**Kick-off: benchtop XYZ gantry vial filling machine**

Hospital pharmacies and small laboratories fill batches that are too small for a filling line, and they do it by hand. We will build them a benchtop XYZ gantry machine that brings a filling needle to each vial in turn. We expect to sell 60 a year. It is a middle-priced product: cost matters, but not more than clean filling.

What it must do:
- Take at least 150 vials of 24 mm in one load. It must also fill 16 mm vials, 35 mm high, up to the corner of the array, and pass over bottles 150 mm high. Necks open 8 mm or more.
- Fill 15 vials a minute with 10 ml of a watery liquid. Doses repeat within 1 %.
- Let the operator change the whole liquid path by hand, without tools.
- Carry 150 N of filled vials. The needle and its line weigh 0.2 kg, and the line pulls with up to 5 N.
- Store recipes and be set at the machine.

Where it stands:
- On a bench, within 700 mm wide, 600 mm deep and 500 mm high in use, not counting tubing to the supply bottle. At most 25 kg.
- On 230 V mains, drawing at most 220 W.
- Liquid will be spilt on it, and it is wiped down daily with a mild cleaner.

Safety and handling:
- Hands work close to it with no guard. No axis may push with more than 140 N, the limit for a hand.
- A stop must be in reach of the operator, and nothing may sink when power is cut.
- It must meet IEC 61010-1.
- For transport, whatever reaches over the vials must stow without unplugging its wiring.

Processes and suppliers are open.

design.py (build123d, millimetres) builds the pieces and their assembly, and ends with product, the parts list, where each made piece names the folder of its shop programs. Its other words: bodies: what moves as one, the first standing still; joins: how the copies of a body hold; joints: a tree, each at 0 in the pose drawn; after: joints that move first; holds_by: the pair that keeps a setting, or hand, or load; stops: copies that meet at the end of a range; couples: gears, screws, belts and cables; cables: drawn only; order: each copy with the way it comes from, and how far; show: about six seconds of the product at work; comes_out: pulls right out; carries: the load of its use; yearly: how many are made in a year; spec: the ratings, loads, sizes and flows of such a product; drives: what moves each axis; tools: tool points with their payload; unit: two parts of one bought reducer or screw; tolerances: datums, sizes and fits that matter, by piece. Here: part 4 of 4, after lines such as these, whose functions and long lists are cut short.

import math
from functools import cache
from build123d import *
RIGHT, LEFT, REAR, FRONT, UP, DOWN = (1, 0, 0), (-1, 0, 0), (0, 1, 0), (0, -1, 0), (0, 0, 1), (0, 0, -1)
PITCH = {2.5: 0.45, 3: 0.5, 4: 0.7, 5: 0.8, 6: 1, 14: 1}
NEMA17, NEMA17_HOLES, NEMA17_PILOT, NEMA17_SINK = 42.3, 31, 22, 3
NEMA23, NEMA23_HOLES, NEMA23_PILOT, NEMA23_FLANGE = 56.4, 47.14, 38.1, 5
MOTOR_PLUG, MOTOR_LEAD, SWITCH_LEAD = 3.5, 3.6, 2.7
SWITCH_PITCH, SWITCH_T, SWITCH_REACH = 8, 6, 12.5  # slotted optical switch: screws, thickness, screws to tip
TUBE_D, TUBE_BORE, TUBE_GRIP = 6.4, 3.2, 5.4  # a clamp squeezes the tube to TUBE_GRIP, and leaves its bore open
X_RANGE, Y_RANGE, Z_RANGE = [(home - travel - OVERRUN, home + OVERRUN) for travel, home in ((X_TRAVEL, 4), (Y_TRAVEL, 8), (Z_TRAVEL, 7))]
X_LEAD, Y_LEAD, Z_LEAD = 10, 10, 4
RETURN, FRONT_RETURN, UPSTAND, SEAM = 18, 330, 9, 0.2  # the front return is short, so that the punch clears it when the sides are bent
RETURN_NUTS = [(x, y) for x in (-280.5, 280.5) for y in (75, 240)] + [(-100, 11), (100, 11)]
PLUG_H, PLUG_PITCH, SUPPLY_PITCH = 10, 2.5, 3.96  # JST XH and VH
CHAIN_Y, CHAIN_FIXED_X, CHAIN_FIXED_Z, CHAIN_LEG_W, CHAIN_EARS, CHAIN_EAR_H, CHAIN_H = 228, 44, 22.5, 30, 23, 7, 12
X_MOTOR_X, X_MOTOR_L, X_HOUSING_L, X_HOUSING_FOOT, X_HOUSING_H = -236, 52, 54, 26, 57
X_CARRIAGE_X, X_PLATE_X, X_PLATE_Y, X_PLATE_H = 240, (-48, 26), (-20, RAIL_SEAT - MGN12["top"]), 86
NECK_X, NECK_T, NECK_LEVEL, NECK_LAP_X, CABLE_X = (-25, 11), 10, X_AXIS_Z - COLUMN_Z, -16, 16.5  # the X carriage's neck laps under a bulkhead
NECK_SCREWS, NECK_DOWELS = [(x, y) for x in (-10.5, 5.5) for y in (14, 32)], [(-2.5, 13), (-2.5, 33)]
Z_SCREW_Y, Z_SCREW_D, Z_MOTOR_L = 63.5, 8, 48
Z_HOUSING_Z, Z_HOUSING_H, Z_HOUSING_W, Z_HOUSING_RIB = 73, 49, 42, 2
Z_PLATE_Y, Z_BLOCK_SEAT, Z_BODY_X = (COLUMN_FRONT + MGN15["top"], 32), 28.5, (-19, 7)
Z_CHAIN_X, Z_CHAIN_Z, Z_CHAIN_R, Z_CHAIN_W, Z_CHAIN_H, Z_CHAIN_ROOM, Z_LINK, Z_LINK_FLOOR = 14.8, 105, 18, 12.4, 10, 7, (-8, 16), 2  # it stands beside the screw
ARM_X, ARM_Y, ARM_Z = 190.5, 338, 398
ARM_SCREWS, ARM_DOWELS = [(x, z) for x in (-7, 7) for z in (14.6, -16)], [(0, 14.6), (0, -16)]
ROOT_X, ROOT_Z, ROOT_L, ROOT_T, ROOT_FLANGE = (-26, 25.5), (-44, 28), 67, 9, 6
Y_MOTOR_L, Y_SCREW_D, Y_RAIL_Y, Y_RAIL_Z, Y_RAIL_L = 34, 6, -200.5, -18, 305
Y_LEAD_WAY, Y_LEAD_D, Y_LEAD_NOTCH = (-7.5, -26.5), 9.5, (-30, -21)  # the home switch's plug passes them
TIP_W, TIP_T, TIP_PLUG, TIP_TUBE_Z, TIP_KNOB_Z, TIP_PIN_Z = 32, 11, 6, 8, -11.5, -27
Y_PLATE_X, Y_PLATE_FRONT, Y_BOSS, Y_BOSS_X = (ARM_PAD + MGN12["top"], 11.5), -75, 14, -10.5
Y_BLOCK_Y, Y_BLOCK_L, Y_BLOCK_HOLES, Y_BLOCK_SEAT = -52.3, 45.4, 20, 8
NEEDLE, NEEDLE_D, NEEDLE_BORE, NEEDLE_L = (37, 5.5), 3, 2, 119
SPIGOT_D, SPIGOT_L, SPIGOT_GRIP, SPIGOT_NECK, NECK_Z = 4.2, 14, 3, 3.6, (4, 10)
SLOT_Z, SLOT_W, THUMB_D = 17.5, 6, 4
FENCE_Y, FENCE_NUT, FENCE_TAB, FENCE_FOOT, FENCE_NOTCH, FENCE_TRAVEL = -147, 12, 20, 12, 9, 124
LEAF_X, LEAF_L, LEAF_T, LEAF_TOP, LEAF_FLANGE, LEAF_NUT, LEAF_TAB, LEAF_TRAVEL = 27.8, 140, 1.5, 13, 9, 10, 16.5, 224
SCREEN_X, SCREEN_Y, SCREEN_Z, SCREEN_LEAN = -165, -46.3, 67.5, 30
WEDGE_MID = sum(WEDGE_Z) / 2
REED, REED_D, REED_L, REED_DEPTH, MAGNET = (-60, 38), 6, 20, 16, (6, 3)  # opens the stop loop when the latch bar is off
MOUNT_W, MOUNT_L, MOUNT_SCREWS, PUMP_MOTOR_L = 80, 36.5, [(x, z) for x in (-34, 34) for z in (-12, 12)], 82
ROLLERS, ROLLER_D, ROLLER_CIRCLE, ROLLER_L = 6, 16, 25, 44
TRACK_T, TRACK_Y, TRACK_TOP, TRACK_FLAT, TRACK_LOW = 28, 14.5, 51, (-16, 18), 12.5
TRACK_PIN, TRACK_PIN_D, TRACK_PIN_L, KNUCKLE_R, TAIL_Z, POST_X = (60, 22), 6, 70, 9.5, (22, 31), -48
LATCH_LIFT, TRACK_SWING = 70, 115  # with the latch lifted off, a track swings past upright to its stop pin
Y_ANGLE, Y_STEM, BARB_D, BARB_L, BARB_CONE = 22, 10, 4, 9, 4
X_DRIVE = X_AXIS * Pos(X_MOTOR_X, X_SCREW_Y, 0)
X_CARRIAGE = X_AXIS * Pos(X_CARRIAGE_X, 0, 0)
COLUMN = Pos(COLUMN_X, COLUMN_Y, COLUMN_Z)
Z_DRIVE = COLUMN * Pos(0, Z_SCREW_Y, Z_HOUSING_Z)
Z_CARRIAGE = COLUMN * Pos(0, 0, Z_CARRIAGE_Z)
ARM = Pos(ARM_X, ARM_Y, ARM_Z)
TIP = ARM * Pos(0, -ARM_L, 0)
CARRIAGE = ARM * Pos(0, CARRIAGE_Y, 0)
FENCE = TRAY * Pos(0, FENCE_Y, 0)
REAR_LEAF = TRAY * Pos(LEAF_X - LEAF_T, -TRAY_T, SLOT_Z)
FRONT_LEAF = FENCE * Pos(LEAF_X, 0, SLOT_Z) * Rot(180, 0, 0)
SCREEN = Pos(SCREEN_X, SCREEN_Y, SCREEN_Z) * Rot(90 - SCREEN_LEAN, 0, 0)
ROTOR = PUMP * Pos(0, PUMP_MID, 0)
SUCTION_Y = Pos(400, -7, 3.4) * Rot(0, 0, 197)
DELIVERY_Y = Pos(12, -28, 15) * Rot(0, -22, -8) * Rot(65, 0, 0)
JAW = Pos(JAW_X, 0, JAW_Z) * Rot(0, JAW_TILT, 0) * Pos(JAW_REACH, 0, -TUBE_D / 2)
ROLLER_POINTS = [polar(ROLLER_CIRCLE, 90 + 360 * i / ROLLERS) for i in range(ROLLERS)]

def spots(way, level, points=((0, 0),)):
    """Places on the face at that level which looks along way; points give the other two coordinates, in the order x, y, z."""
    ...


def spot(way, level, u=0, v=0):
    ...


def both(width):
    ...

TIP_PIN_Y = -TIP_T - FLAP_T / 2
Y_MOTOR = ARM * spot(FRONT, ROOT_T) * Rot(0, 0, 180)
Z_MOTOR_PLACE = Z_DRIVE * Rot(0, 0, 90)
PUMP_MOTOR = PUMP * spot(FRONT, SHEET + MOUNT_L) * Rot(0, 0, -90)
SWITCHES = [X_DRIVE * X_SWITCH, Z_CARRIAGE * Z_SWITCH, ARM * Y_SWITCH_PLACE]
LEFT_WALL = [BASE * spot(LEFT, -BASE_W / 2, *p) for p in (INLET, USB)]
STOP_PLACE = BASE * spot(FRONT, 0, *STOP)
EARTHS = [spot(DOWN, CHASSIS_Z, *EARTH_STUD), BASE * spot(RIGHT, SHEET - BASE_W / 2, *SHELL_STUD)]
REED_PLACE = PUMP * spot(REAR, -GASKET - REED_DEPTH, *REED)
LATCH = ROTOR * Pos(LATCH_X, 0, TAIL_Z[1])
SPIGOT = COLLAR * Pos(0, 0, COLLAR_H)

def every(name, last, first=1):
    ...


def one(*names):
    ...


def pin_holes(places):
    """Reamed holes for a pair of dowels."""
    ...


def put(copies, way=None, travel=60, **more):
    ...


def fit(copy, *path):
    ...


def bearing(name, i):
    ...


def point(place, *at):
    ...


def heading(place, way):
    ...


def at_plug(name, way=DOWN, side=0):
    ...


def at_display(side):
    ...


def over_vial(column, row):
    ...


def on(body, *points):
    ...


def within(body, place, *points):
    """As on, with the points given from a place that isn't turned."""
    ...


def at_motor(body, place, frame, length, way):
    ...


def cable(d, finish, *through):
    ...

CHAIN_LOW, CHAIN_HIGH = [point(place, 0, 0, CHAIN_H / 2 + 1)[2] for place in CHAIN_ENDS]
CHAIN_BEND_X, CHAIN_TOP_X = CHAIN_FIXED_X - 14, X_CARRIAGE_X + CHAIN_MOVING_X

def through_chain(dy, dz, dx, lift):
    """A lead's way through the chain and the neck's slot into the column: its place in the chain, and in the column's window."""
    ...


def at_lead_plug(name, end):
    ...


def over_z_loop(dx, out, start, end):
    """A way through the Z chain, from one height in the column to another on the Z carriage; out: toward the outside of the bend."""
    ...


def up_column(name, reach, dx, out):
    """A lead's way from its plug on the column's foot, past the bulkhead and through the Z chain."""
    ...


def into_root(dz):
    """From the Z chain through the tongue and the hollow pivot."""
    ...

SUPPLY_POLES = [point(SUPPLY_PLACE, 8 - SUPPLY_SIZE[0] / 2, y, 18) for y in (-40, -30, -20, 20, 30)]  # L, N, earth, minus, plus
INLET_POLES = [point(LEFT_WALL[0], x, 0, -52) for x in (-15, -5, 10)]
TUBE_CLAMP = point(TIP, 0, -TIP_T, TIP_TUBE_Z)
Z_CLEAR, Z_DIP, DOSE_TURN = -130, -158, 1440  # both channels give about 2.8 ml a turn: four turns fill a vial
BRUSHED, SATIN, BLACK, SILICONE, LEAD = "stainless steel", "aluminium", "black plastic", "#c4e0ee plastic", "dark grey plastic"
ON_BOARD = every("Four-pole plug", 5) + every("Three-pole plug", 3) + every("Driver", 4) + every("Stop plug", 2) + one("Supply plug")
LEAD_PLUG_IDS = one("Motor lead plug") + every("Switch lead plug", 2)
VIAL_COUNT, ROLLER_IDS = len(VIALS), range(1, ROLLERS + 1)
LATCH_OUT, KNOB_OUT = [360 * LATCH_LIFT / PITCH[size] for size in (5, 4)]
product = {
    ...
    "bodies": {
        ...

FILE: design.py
        # The needle flap gives on its pin when its knob is eased, and the needle slides out; the pump's upper jaw lifts off its knob. All stand clamped
        "carriage": [*one("Y carriage", "Y block", "Y nut", "Needle bracket", "Needle block", "Needle flap", "Needle collar", "Collar screw", "Needle spigot", "Needle"),
                     "Flap pin-2", "Clamp knob-2",
                     *every("Y block screw", 4), *every("Y nut screw", 2), *every("Blade screw", 2), *every("Needle block screw", 2)],
        "X spindle": [*one("X screw", "X locknut", "X coupling", "X motor shaft"), *every("X bearing inner", 3)],
        "Z spindle": [*one("Z screw", "Z locknut", "Z coupling", "Z motor shaft"), *every("Z bearing inner", 3)],
        "Y spindle": one("Y screw", "Y bearing inner"),
        "rotor": [*one("Rotor shaft", "Pump coupling", "Pump motor shaft"), *every("Rotor disc", 2), *every("Disc screw", 6), *every("Rotor bearing inner", 2),
                  *every("Roller bearing outer", 2 * ROLLERS)],
        **{f"roller {i}": [f"Roller-{i}", f"Roller bearing inner-{i}", f"Roller bearing inner-{i + ROLLERS}"] for i in ROLLER_IDS},
        "latch screw": one("Latch screw"), "latch bar": [*one("Latch bar", "Latch magnet"), *every("Latch set screw", 2)], "front track": one("Front track"), "rear track": one("Rear track"),
        "long fence": ["Long fence-1", *every("Fence nut", 2), *every("Thumb screw", 2)],
        "rear leaf": ["Fence leaf-1", "Fence nut-3", "Low thumb screw-1"],
        "front leaf": ["Fence leaf-2", "Fence nut-4", "Thumb screw-3"]},
    "joins": [
        *[[c, "Base shell-1", "weld"] for c in every("Tray strip", 2) + one("Drip rail")],  # TIG
        *[[c, "Base shell-1", "weld"] for c in every("Chassis stud", 5)],  # stud gun
        ["Needle-1", "Needle spigot-1", "weld"],  # laser
        *[["Needle-1", half, "clamp"] for half in one("Needle block", "Needle flap")],
        *[[c, "Base shell-1", "press"] for c in every("Shell nut", 6) + every("Inlet nut", 2) + ["Earth stud-2"]],
        *[[c, "Chassis-1", "press"] for c in every("Standoff", 6) + one("Earth stud")],
        *[[nut, on_, "press"] for nut, on_ in zip(every("Fence nut", 4), ["Long fence-1", "Long fence-1", *every("Fence leaf", 2)])],
        *[[c, "Control board-1", "solder"] for c in ON_BOARD],
        *[[c, on_, "glue"] for c, on_ in zip(every("Bumper", 6), one("X housing", "X end block", "Z housing", "Z carriage", "Arm beam", "Arm beam"))],
        *[[f"{axis} coupling-1", f"{shaft}-1", "clamp"] for axis, driven in (("X", "X screw"), ("Z", "Z screw"), ("Pump", "Rotor shaft")) for shaft in (driven, f"{axis} motor shaft")],
        ["X bearing inner-3", "X screw-1", "press"], ["Z bearing outer-3", "Column cap-1", "press"], ["Y bearing outer-1", "Tip cap-1", "press"],
        *[[c, "Rotor shaft-1", "press"] for c in every("Rotor bearing inner", 2)], ["Shaft seal-1", "Pump back-1", "press"],
        *[[f"Roller bearing inner-{i + k * ROLLERS}", f"Roller-{i}", "press"] for i in ROLLER_IDS for k in (0, 1)],
        *[[f"Roller bearing outer-{i + k * ROLLERS}", f"Rotor disc-{k + 1}", "press"] for i in ROLLER_IDS for k in (0, 1)],
        ["Reed switch-1", "Pump back-1", "glue"], ["Latch magnet-1", "Latch bar-1", "glue"], *[[c, "Column foot-1", "glue"] for c in LEAD_PLUG_IDS],
        ["Z flag-1", "Column cap-1", "press"], ["Flap pin-1", "Tube flap-1", "press"], ["Flap pin-2", "Needle flap-1", "press"],
        *[[c, "Rotor shaft-1", "glue"] for c in every("Disc screw", 6)], ["X locknut-1", "X screw-1", "glue"], ["Z locknut-1", "Z screw-1", "glue"],  # threadlocker
        ["Screen front-1", "Screen case-1", "glue"],
        *[[tube, fork, "press"] for tube in one("Front pump tube", "Rear pump tube") for fork in every("Y-piece", 2)],
        ["Tray-1", "Base shell-1", "rests"],
        *[[c, "Tray-1", "rests"] for c in every("Vial", VIAL_COUNT)]],
    "joints": [
        {"name": "X", "type": "slide", "on": "base", "moves": "column", "at": point(X_CARRIAGE, 0, X_PLATE_Y[1], 0), "axis": RIGHT, "range": X_RANGE},
        {"name": "Z", "type": "slide", "on": "column", "moves": "arm", "at": point(Z_CARRIAGE, 0, Z_PLATE_Y[0], 0), "axis": UP, "range": Z_RANGE},
        {"name": "Y", "type": "slide", "on": "arm", "moves": "carriage", "at": point(CARRIAGE, Y_PLATE_X[0], Y_BLOCK_Y, Y_RAIL_Z), "axis": REAR, "range": Y_RANGE},
        {"name": "pump", "type": "hinge", "on": "base", "moves": "rotor", "at": point(ROTOR, 0, 0, 0), "axis": FRONT},
        {"name": "X screw", "type": "hinge", "on": "base", "moves": "X spindle", "at": point(X_DRIVE, X_HOUSING_L, 0, 0), "axis": RIGHT},
        {"name": "Z screw", "type": "hinge", "on": "column", "moves": "Z spindle", "at": point(Z_DRIVE, 0, 0, Z_HOUSING_H), "axis": UP},
        {"name": "Y screw", "type": "hinge", "on": "arm", "moves": "Y spindle", "at": point(ARM, 0, ROOT_T, 0), "axis": REAR},
        *[{"name": f"roller {i}", "type": "hinge", "on": "rotor", "moves": f"roller {i}", "at": point(ROTOR, x, 0, z), "axis": FRONT} for i, (x, z) in zip(ROLLER_IDS, ROLLER_POINTS)],
        # Latch screw and tip knob leave their threads after 17 and 14 turns, and are then lifted away; their ranges run on as turns
        {"name": "latch screw", "type": "screw", "on": "base", "moves": "latch screw", "at": point(LATCH, 0, 0, 0), "axis": UP, "pitch": PITCH[5], "range": [0, LATCH_OUT],
         "comes_out": True},
        {"name": "latch bar", "type": "slide", "on": "base", "moves": "latch bar", "at": point(LATCH, 0, 0, 0), "axis": UP, "range": [0, LATCH_LIFT], "comes_out": True,
         "after": {"latch screw": LATCH_OUT}, "holds_by": "hand"},
        *[{"name": name, "type": "hinge", "on": "base", "moves": name, "at": point(ROTOR, TRACK_PIN[0], y, TRACK_PIN[1]), "axis": REAR, "range": [0, TRACK_SWING],
           "after": {"latch screw": LATCH_OUT, "latch bar": LATCH_LIFT}, "holds_by": "hand"} for name, y in (("front track", -TRACK_Y), ("rear track", TRACK_Y))],
        {"name": "tip knob", "type": "screw", "on": "arm", "moves": "tip knob", "at": point(TIP, 0, -TIP_T, TIP_KNOB_Z), "axis": FRONT, "pitch": PITCH[4], "range": [0, KNOB_OUT],
         "comes_out": True},
        {"name": "tube flap", "type": "hinge", "on": "arm", "moves": "tube flap", "at": point(TIP, 0, TIP_PIN_Y, TIP_PIN_Z), "axis": RIGHT, "range": [0, 90],
         "after": {"tip knob": KNOB_OUT}, "holds_by": "hand"},
        {"name": "long fence", "type": "slide", "on": "base", "moves": "long fence", "at": point(FENCE, 0, -FENCE_NUT, SLOT_Z), "axis": FRONT, "range": [0, FENCE_TRAVEL],
         "holds_by": ["Thumb screw-1", "Tray-1"]},
        {"name": "front leaf", "type": "slide", "on": "long fence", "moves": "front leaf", "at": point(FRONT_LEAF, -LEAF_NUT, 0, 0), "axis": LEFT, "range": [0, LEAF_TRAVEL],
         "after": {"rear leaf": LEAF_TRAVEL}, "holds_by": ["Thumb screw-3", "Long fence-1"]},
        {"name": "rear leaf", "type": "slide", "on": "base", "moves": "rear leaf", "at": point(REAR_LEAF, -LEAF_NUT, 0, 0), "axis": LEFT, "range": [0, LEAF_TRAVEL],
         "holds_by": ["Low thumb screw-1", "Tray-1"]}],
    "stops": [
        *[{"joint": joint, "at": end, "between": [met, stop]} for joint, end, met, stop in zip(
            "XXZZYY", X_RANGE + Z_RANGE + Y_RANGE, one("X carriage", "X carriage", "Z carriage", "Column cap", "Y carriage", "Y carriage"), every("Bumper", 6))],
        *[{"joint": "tube flap", "at": end, "between": one("Tube flap", "Tip cap")} for end in (0, 90)],
        *[{"joint": name.lower(), "at": end, "between": [f"{name}-1", met]} for name, pin in (("Front track", 2), ("Rear track", 1))
          for end, met in ((0, "Pump body-1"), (TRACK_SWING, f"Track stop pin-{pin}"))],
        *[{"joint": joint, "at": end, "between": pair} for joint, travel, pair in (
            ("long fence", FENCE_TRAVEL, ["Thumb screw-1", "Tray-1"]), ("front leaf", LEAF_TRAVEL, ["Thumb screw-3", "Long fence-1"]),
            ("rear leaf", LEAF_TRAVEL, ["Low thumb screw-1", "Tray-1"])) for end in (0, travel)]],
    "couples": [{"follows": f"{axis} screw", "drive": axis, "ratio": -360 / lead, "between": one(f"{axis} screw", f"{axis} nut"), "unit": True}
                for axis, lead in (("X", X_LEAD), ("Z", Z_LEAD), ("Y", Y_LEAD))],
    # Thrust is 2 pi x torque x efficiency / lead: rated at the running torque, peak at the holding torque. The drivers' currents are set by the controller:
    # a force gauge on each machine holds every axis to 115 N, under the 140 N that a hand bears (at full current X and Z would give 280 and 300 N),
    # and a stall that a driver reports stops all axes.
    # Without power the arm stays up: its weight turns the Z screw with 7 mN m, against about 30 of the motor's detent and the nut's preload.
    "drives": [
        {"joint": "X", "by": one("X motor", "X motor shaft"), "rated": 36, "peak": 94, "speed": 120, "brake": False},
        {"joint": "Z", "by": one("Z motor", "Z motor shaft"), "rated": 45, "peak": 90, "speed": 50, "brake": False},
        {"joint": "Y", "by": one("Y motor", "Y screw"), "rated": 34, "peak": 75, "speed": 120, "brake": False},
        {"joint": "pump", "by": one("Pump motor", "Pump motor shaft"), "rated": 0.8, "peak": 1.7, "speed": 2100, "brake": False}],
    "tools": [{"on": "Needle-1", "at": point(SPIGOT, 0, 0, SPIGOT_GRIP - NEEDLE_L), "payload_kg": 0.2}],
    # Mains: 100-240 V, 2.2 A from the inlet (switch, 4 A fuse, filter) to the supply; earth to the shell's stud, the chassis's stud and the supply's case.
    # 24 V, 8.4 A from the supply to plug J1, behind a 6.3 A fuse. Relay K1 and MOSFET Q1 in series pass it to the four drivers while the stop loop is closed:
    # stop button (J10) and the pump's reed switch (J12). Q1 ramps up after K1 has closed (6 A of inrush), and only once the controller is reset at the screen.
    # The controller reads the loop and K1's contact, and won't start if they differ.
    # A 0.5 A fuse feeds the stop loop and converter U3: 5 V, 1 A for controller, memory, home switches and screen, which stay alive when the loop opens.
    # X motor 0.5 A: driver A1, J2. Z motor 0.45 A: A2, J3. Y motor 0.9 A: A3, J4. Pump motor 1.6 A: A4, J5. The drivers bear 3 A, and the pump's loses about 1 W.
    # Each drops to a third at rest, and reports stall and heat over SPI. There are no brakes, encoders or fans.
    # X, Z and Y home switches: J7, J8, J9, to the controller's inputs. Screen: J6, 5 V and serial; the USB socket goes to the screen's processor.
    # The Y and Z leads share the X chain. The Z motor's ends at its plug; the other three part at plugs on the column's foot and go on through the Z chain.
    # Column and arm carry only safe low voltage, and have no earth wire.
    # A lead of several cores (motors and screen four, home switches three, stop button two) is one cable, drawn without its ties, lugs and slack for service
    "cables": [
        cable(TUBE_D, SILICONE, *on("base", (point(SUCTION_Y, -Y_STEM, 0, 0), heading(SUCTION_Y, LEFT)), (462, 17, 3.3), (540, 55, 3.3))),  # suction tube
        cable(TUBE_D, SILICONE,  # delivery tube: up to the arm's tip and over to the needle; the loop under the base pays out as the column goes left
              *on("base", (point(DELIVERY_Y, -Y_STEM, 0, 0), heading(DELIVERY_Y, LEFT)), (-30, -24, 4), (-56, -10, 4), (-58, 25, 4), (-50, 130, 4), (40, 220, 4), (160, 200, 4), (230, 100, 4), (278, 68, 5),
                  (302, 28, 11), (298, -3, 27), (286, -21, 55)),
              *on("arm", (274, -40, 190), (278, -40, 311), (241, -40, 385), ((ARM_X + TIP_W / 2 + 3, *TUBE_CLAMP[1:]), LEFT), ((ARM_X - TIP_W / 2 - 2, *TUBE_CLAMP[1:]), LEFT),
                  (135, -5, 390), (135, 100, 378)),
              *on("carriage", (176, 200, 428), (217, 274, 467), (point(SPIGOT, 0, 0, SPIGOT_L + 4), DOWN), (point(SPIGOT, 0, 0, 1), DOWN))),
        cable(CHAIN_H, BLACK, *on("base", ((CHAIN_FIXED_X - 10, CHAIN_Y, CHAIN_LOW), LEFT), ((CHAIN_BEND_X, CHAIN_Y, CHAIN_LOW), LEFT)),  # energy chain
              *on("column", ((CHAIN_BEND_X, CHAIN_Y, CHAIN_HIGH), RIGHT), ((CHAIN_TOP_X - 10, CHAIN_Y, CHAIN_HIGH), RIGHT))),
        cable(Z_CHAIN_H, BLACK, *over_z_loop(0, 0, Z_CHAIN_Z + Z_LINK[1], Z_LINK[1])),  # micro energy chain
        cable(MOTOR_LEAD, LEAD, at_plug("Z motor"), *on("base", (82, 186, 48), (104, 212, 34)), *through_chain(-4.4, 0, -2.1, 0),
              *within("column", COLUMN, (18, 34, 15), (20.5, 54, 11)), ["column", point(Z_MOTOR_PLACE, 0, -NEMA17 / 2 - 1.9, 1 - Z_MOTOR_L), UP]),
        cable(MOTOR_LEAD, LEAD, at_plug("Y motor"), *on("base", (102, 186, 50), (120, 214, 35)), *through_chain(-0.6, 0, 2.1, 0),
              *within("column", COLUMN, (8, 28, 10)), *at_lead_plug("Y motor", -1)),
        cable(MOTOR_LEAD, LEAD, *up_column("Y motor", 15, 0, 2), *into_root(1.5), *within("arm", ARM, ((-19, 52, -18), UP), (-10, 54, 8)),
              ["arm", point(Y_MOTOR, 0, -NEMA17 / 2 - 1.9, 1 - Y_MOTOR_L), FRONT]),
        cable(SWITCH_LEAD, LEAD, at_plug("Y home"), *on("base", (55, 124, 50), (124, 182, 34), (136, 216, 29)), *through_chain(3.2, -1.5, 0, -2.7),
              *within("column", COLUMN, (11, 28, 7)), *at_lead_plug("Y home", -1)),
        cable(SWITCH_LEAD, LEAD, *up_column("Y home", 12, -1.5, -1.3), *into_root(-2), *within("arm", ARM, (-17, 39, -31), ((Y_LEAD_WAY[0], ROOT_T, Y_LEAD_WAY[1]), FRONT)),
              ["arm", point(SWITCHES[2], -3.5, 0, SWITCH_T / 2), FRONT]),
        cable(SWITCH_LEAD, LEAD, at_plug("Z home"), *on("base", (55, 138, 52), (118, 188, 39), (130, 217, 33)), *through_chain(3.2, 1.5, 0, 2.7),
              *within("column", COLUMN, (14, 28, 13)), *at_lead_plug("Z home", -1)),
        cable(SWITCH_LEAD, LEAD, *up_column("Z home", 9, 1.5, -1.3), *within("arm", Z_CARRIAGE, (16, 64, -17), ((16, 54, -6), UP), ((16, 53, 4), UP)),
              ["arm", point(SWITCHES[1], -3.5, 0, SWITCH_T / 2), UP]),
        cable(MOTOR_LEAD, LEAD, at_plug("X motor"), *on("base", (28, 182, 52), (-10, 200, 34), (-120, 207, 24), (-250, 208, 40)),
              at_motor("base", X_DRIVE * spot(RIGHT, 0) * Rot(0, 0, -90), NEMA23, X_MOTOR_L, REAR)),
        cable(SWITCH_LEAD, LEAD, at_plug("X home"), *on("base", (98, 130, 46), (-20, 188, 27), (-120, 200, 22), (-232, 206, 46), (-228, 240, 78),
                                                        (point(SWITCHES[0], -3.5, 0, SWITCH_T / 2), RIGHT))),
        cable(MOTOR_LEAD, LEAD, at_plug("Pump motor"), *on("base", (108, 154, 53), (114, 126, 55)), at_motor("base", PUMP_MOTOR, NEMA23, PUMP_MOTOR_L, RIGHT)),
        cable(3.6, LEAD, at_plug("Screen"), *on("base", (96, 56, 52), (-120, 38, 52), ((SCREEN_X + 3, 5, WEDGE_MID), FRONT)), at_display(3)),
        cable(4, LEAD, *on("base", (point(LEFT_WALL[1], 0, 0, -20), RIGHT), (-244, 162, 52), (-224, 96, 36), (-186, 38, 50), ((SCREEN_X - 3, 5, WEDGE_MID), FRONT)), at_display(-3)),
        cable(3, LEAD, at_plug("Stop"), *on("base", (116, 106, 46), (102, 74, 30), (66, 38, 32), (0, 44, 44), (point(STOP_PLACE, 0, 0, -30), FRONT))),
        *[cable(1.5, LEAD, at_plug("Guard", side=side), *on("base", (106 + side, 98, 52), (110 + side, 34, 58), ((111 + side, 14, 84), UP), (point(REED_PLACE, side, 0, REED_L), FRONT)))
          for side in both(PLUG_PITCH)],
        *[cable(2.5, colour, ["base", pole, DOWN], *on("base", (pole[0] + 20, pole[1], 58), (94, pole[1] + 26, 56)), at_plug("Supply", UP, side))
          for colour, pole, side in (("black plastic", SUPPLY_POLES[3], 2), ("red plastic", SUPPLY_POLES[4], -2))],
        *[cable(2.5, colour, ["base", pole, RIGHT], *on("base", (-206, (pole[1] + end[1]) / 2, 60)), ["base", end, UP])
          for colour, pole, end in zip(("brown plastic", "blue plastic"), INLET_POLES, SUPPLY_POLES)],
        cable(2.5, "green plastic", ["base", INLET_POLES[2], RIGHT], *on("base", (-228, 130, 74)), ["base", point(EARTHS[1], 0, 0, 10), LEFT]),
        cable(2.5, "green plastic", ["base", point(EARTHS[1], 0, -2, 6), DOWN], *on("base", (-255, 142, 44), (-220, 100, 50)), ["base", point(EARTHS[0], 0, 0, 10), UP]),
        cable(2.5, "green plastic", ["base", point(EARTHS[0], 0, -2, 6), REAR], *on("base", (-210, 100, 78), (-202, 105, 63)), ["base", SUPPLY_POLES[2], UP])],
    "order": [
        put("Base shell-1"),
        put(every("Tray strip", 2), UP), put("Drip rail-1", LEFT), put(every("Chassis stud", 5), DOWN, 120),
        *[fit(c, (0, 0, 5), (-x / 6, 40 * (y < RETURN), 0), (0, 0, -60)) for c, (x, y) in zip(every("Shell nut", 6), RETURN_NUTS)],
        fit(every("Inlet nut", 2), (40, 0, 0), (0, 0, -120)),
        put("Earth stud-2", LEFT), *[fit(c, (40, 0, 0), (0, 0, -120)) for c in ("Earth washer-2", "Earth nut-2")],
        {"group": "X axis", "steps": [
            put("X beam-1"),
            put(["X rail-1", *every("X block", 2)], FRONT), put(["X rail-2", "X block-3"], FRONT),
            put(every("X rail screw", 20), FRONT, aside={"X block-1": (-31, 0, 0), "X block-2": (-19, 0, 0)}),
            put("X carriage-1", FRONT, 100), put(every("X block screw", 12), FRONT),
            {"group": "X drive", "steps": [
                put(one("X screw", "X nut")), put("X retainer-1", LEFT), put(bearing("X", 1), LEFT), put(bearing("X", 2), LEFT), put("X housing-1", LEFT, 80),
                fit(every("X retainer screw", 2), (20, 0, 0), (0, -60, 0)), put("X locknut-1", LEFT), put("X coupling-1", LEFT), put(one("X motor", "X motor shaft"), LEFT),
                put(every("X motor screw", 4), LEFT, 80), put("Home switch-1", FRONT), put(every("Switch screw", 2), FRONT), fit("Bumper-1", (40, 0, 0), (0, 0, -40))]},
            put("@X drive", LEFT, 620), fit(every("X nut screw", 2), (-40, 0, 0), (0, -80, 0)),
            put(bearing("X", 3), RIGHT), {"group": "X end", "steps": [put("X end block-1"), put("Bumper-2", LEFT)]},
            put("@X end", RIGHT), put(every("Beam screw", 4), REAR),
            {"group": "chain bracket", "steps": [put("Chain bracket-1"), put("Chain end-2", UP), put(every("Chain screw", 4, 3), DOWN)]},
            put("@chain bracket", UP), put(every("Bracket screw", 2), UP)]},
        put("@X axis", REAR, 160), put(every("Side screw", 2), RIGHT), put(every("Side screw", 4, 3), LEFT),
        {"group": "pump head", "steps": [
            put("Pump back-1"), put(one("Shaft seal", "Reed switch"), REAR), put(one("Track pin", "Track stop pin"), FRONT),
            {"group": "rotor", "steps": [
                put("Rotor shaft-1"),
                *[step for k, way in ((0, REAR), (1, FRONT)) for step in (
                    {"group": f"disc {k + 1}", "steps": [put(f"Rotor disc-{k + 1}"), *[put(bearing("Roller", i + k * ROLLERS), (0, -way[1], 0)) for i in ROLLER_IDS]]},
                    *([put(every("Roller", ROLLERS), FRONT)] if k else []), put(f"@disc {k + 1}", way), put(every("Disc screw", 3 * k + 3, 3 * k + 1), way))],
                put(bearing("Rotor", 1), REAR), put(bearing("Rotor", 2), FRONT)]},
            put("@rotor", FRONT, 120),
            put(every("Pump dowel", 2), FRONT, 100), put("Pump body-1", FRONT, 100), put("Lower jaw-1", FRONT, 100), put("Rear track-1", FRONT, 100), put("Front track-1", FRONT, 100),
            {"group": "face plate", "steps": [put("Pump face-1"), put("Track stop pin-2", REAR)]},
            put("@face plate", FRONT), put(every("Tie screw", 2), FRONT, 100)]},
        put("Pump gasket-1", FRONT), put("@pump head", FRONT), fit("Pump mount-1", (0, 30, 0), (0, 0, -120)), fit(every("Mount screw", 4)[::2], (0, 60, 0), (0, 0, -120)),
        fit(every("Mount screw", 4)[1::2], (0, 60, 0), (-15, 0, 0), (0, 0, -120)),
        fit("Pump coupling-1", (0, 60, 0), (0, 0, -120)), fit(one("Pump motor", "Pump motor shaft"), (0, 30, 0), (0, 0, -120)),
        fit(every("Pump motor screw", 4), (0, 110, 0), (0, 0, -120)),
        {"group": "screen", "steps": [
            put("Screen wedge-1"), *[put(c, heading(SCREEN, UP)) for c in ("Screen back-1", every("Case screw", 4))],
            {"group": "case", "steps": [put("Screen case-1"), put("Screen front-1", heading(SCREEN, UP)), *[put(c, heading(SCREEN, DOWN)) for c in one("Display gasket", "Display")]]},
            put("@case", heading(SCREEN, UP)), put(every("Bezel screw", 4), heading(SCREEN, DOWN))]},
        put("Screen gasket-1", FRONT), put("@screen", FRONT), fit(every("Wedge screw", 4), (0, 40, 0), (0, 0, -120)),

        put("Mains inlet-1", LEFT, 80), put(every("Inlet screw", 2), LEFT), put("USB socket-1", LEFT),
        fit("USB nut-1", (40, 0, 0), (0, 0, -120)),
        {"group": "chassis", "steps": [
            put("Chassis-1"), put(every("Standoff", 6) + one("Earth stud"), UP), put("Earth washer-1", DOWN), put("Earth nut-1", DOWN),
            put("Power supply-1", DOWN), put(every("Supply screw", 4), UP),
            {"group": "board", "steps": [put("Control board-1"), put(ON_BOARD, DOWN)]},
            put("@board", DOWN, 100), put(every("Board screw", 6), DOWN), put("Chain end-1", UP), put(every("Chain screw", 2), DOWN)]},
        put("@chassis", DOWN, 120), put(every("Chassis screw", 5), DOWN, 120),
        put(one("Stop switch", "Stop button"), FRONT), fit("Stop nut-1", (0, 40, 0), (0, 0, -120)),  # the chassis could not pass the switch
        {"group": "bottom", "steps": [put("Bottom plate-1"), put(every("Foot", 4), DOWN), put(every("Foot screw", 4), UP)]},
        put("@bottom", DOWN), put(every("Bottom screw", 8), DOWN),
        put(every("Neck dowel", 2), UP), fit("Column-1", (0, 0, 5.5), (0, 60, 0)), put(every("Neck screw", 4), DOWN),
        put(["Z rail-1", *every("Z block", 2)], REAR), put(every("Z rail screw", 4), REAR),
        put(every("Z rail screw", 7, 5), REAR, aside={c: (0, 0, -130) for c in every("Z block", 2)}),
        {"group": "Z carriage", "steps": [
            put("Z carriage-1"), put("Home switch-2", REAR), put(every("Switch screw", 4, 3), REAR), put("Bumper-4", UP)]},
        put("@Z carriage", REAR, 80), put(every("Z block screw", 8), REAR, 80), put("Z chain end-2", REAR), put(every("Z chain screw", 4, 3), REAR),
        {"group": "Z housing", "steps": [
            put("Z housing-1"), put(bearing("Z", 2), UP), put(bearing("Z", 1), UP), put("Z retainer-1", UP), put(every("Z retainer screw", 2), UP), put("Bumper-3", UP),
            put("Z chain end-1", FRONT), put(every("Z chain screw", 2), FRONT)]},
        put("@Z housing", REAR, 100), put(every("Z housing screw", 2) + one("Column knob"), LEFT),
        put(one("Z screw", "Z nut"), UP, 330), put(every("Z nut screw", 2), UP, 80), fit("Z locknut-1", (0, 0, -50), (0, 50, 0)), fit("Z coupling-1", (0, 0, -40), (0, 50, 0)),
        fit(one("Z motor", "Z motor shaft"), (0, 0, -22), (0, 60, 0)), put(every("Z motor screw", 4), DOWN, 90),
        put("Column foot-1", REAR, 100), put(every("Column foot screw", 2), DOWN, 20), fit(LEAD_PLUG_IDS, (0, 0, 5), (0, 60, 0)),
        {"group": "cap", "steps": [put("Column cap-1"), put(bearing("Z", 3), DOWN), put("Z flag-1", DOWN)]},
        put("@cap", UP), put("Cap front screw-1", FRONT), put("Upper cover-1", REAR, 80), put("Lower cover-1", REAR, 80),
        put(every("Cover screw", 6), RIGHT), put(every("Cover screw", 10, 7), LEFT), put("Cap rear screw-1", REAR),
        put("Arm root-1", LEFT), put(one("Pivot", "Lock screw"), LEFT),
        {"group": "arm", "steps": [
            put("Arm beam-1"), put(one("Y rail", "Y block"), RIGHT), put(every("Y rail screw", 6), RIGHT),
            put("Y rail screw-7", RIGHT, aside={"Y block-1": (0, -60, 0)}), put("Home switch-3", RIGHT), put(every("Switch screw", 6, 5), RIGHT),
            fit("Bumper-5", (0, 10, 0), (40, 0, 0)), fit("Bumper-6", (0, -10, 0), (40, 0, 0)),
            {"group": "Y carriage", "steps": [put("Y carriage-1"), put("Needle bracket-1", UP), put(every("Blade screw", 2), UP)]},
            put("@Y carriage", RIGHT), put(every("Y block screw", 4), RIGHT), put(every("Arm dowel", 2), REAR), put(every("Arm dowel", 4, 3), FRONT)]},
        put("@arm", FRONT), put(every("Arm screw", 4), REAR, 80),
        put(one("Y motor", "Y screw", "Y nut"), REAR, 460), put(every("Y motor screw", 4), REAR, 80), put(every("Y nut screw", 2), FRONT, 380),
        put("Arm cover-1", DOWN, 70), put(every("Arm cover screw", 4), DOWN),
        {"group": "root cover", "steps": [put("Root cover-1"), put("Root cap-1", REAR), put(every("Root cap screw", 2), DOWN)]},
        put("@root cover", LEFT, 80), put(every("Root cover screw", 2), DOWN),
        {"group": "tip", "steps": [put("Tip cap-1"), put(bearing("Y", 1), REAR)]},
        put("@tip", FRONT), put(every("Tip screw", 2), FRONT), put("Tube flap-1", FRONT), put("Flap pin-1", RIGHT), put("Clamp knob-1", FRONT),
        put("Needle block-1", RIGHT), put(every("Needle block screw", 2), RIGHT), put("Needle flap-1", RIGHT), put("Flap pin-2", UP),
        {"group": "needle", "steps": [put("Needle-1"), put("Needle spigot-1", UP), put("Needle collar-1", DOWN, 130), put("Collar screw-1", RIGHT)]},
        put("@needle", UP, 130), put("Clamp knob-2", RIGHT),
        # The tubes are laid in with the tracks swung open, and pushed on the barbs one by one
        put("Front pump tube-1", in_place="threaded"), put("Rear pump tube-1", in_place="threaded"),
        put("Y-piece-1", heading(SUCTION_Y, LEFT), 20), put("Y-piece-2", heading(DELIVERY_Y, LEFT), 20),
        {"group": "latch", "steps": [put("Latch bar-1"), put("Latch magnet-1", REAR)]},
        put("@latch", UP), put(every("Latch set screw", 2) + one("Latch screw"), UP), put("Upper jaw-1", heading(JAW, UP)), put("Jaw knob-1", heading(JAW, UP)),
        {"group": "tray", "steps": [
            put("Tray-1"),
            {"group": "long fence", "steps": [put("Long fence-1"), put("Fence nut-1", LEFT, 20), put("Fence nut-2", RIGHT, 20)]},
            put("@long fence", UP), put("Thumb screw-1", RIGHT), put("Thumb screw-2", LEFT),
            *[step for k, way in ((1, FRONT), (2, REAR)) for step in (
                {"group": f"leaf {k}", "steps": [put(f"Fence leaf-{k}"), put(f"Fence nut-{k + 2}", way, 20)]}, put(f"@leaf {k}", UP))],
            put("Low thumb screw-1", REAR), put("Thumb screw-3", FRONT)]},
        put("@tray", UP), *[put([f"Vial-{i}", f"Dose-{i}"], UP) for i in range(1, VIAL_COUNT + 1)]],
    "show": [
        {"move": {**over_vial(4, 5), "Z": Z_CLEAR}, "seconds": 2.6},
        *[step for count, i in enumerate((5, 6), 1) for step in (
            {"move": over_vial(i, 5), "seconds": 0.3}, {"move": {"Z": Z_DIP}, "seconds": 0.6},
            {"move": {"pump": DOSE_TURN * count}, "seconds": 0.9, "steady": True}, {"move": {"Z": Z_CLEAR}, "seconds": 0.6})],
        {"move": {"X": -300, "Y": -220, "Z": -60}, "seconds": 1.5}],
    "tolerances": {
        "X carriage": pin_holes(X_CARRIAGE.inverse() * COLUMN * s for s in spots(UP, NECK_LEVEL + NECK_T / 2, NECK_DOWELS)),
        "Column": pin_holes(spots(DOWN, NECK_LEVEL + NECK_T / 2, NECK_DOWELS)),
        "Arm root": pin_holes(spots(FRONT, 0, ARM_DOWELS)), "Arm beam": pin_holes(spots(REAR, 0, ARM_DOWELS))},
    "carries": [{"on": ["Tray-1"], "newtons": 150}],
    "spec": {"size": [None, 513, 450], "grams": 20000, "volts": 230, "watts": 220,  # 591 wide without the suction tubes, which lie on the bench
             "loads": [{"on": "Tip cap-1", "newtons": 5, "way": RIGHT, "at": TUBE_CLAMP}]}}
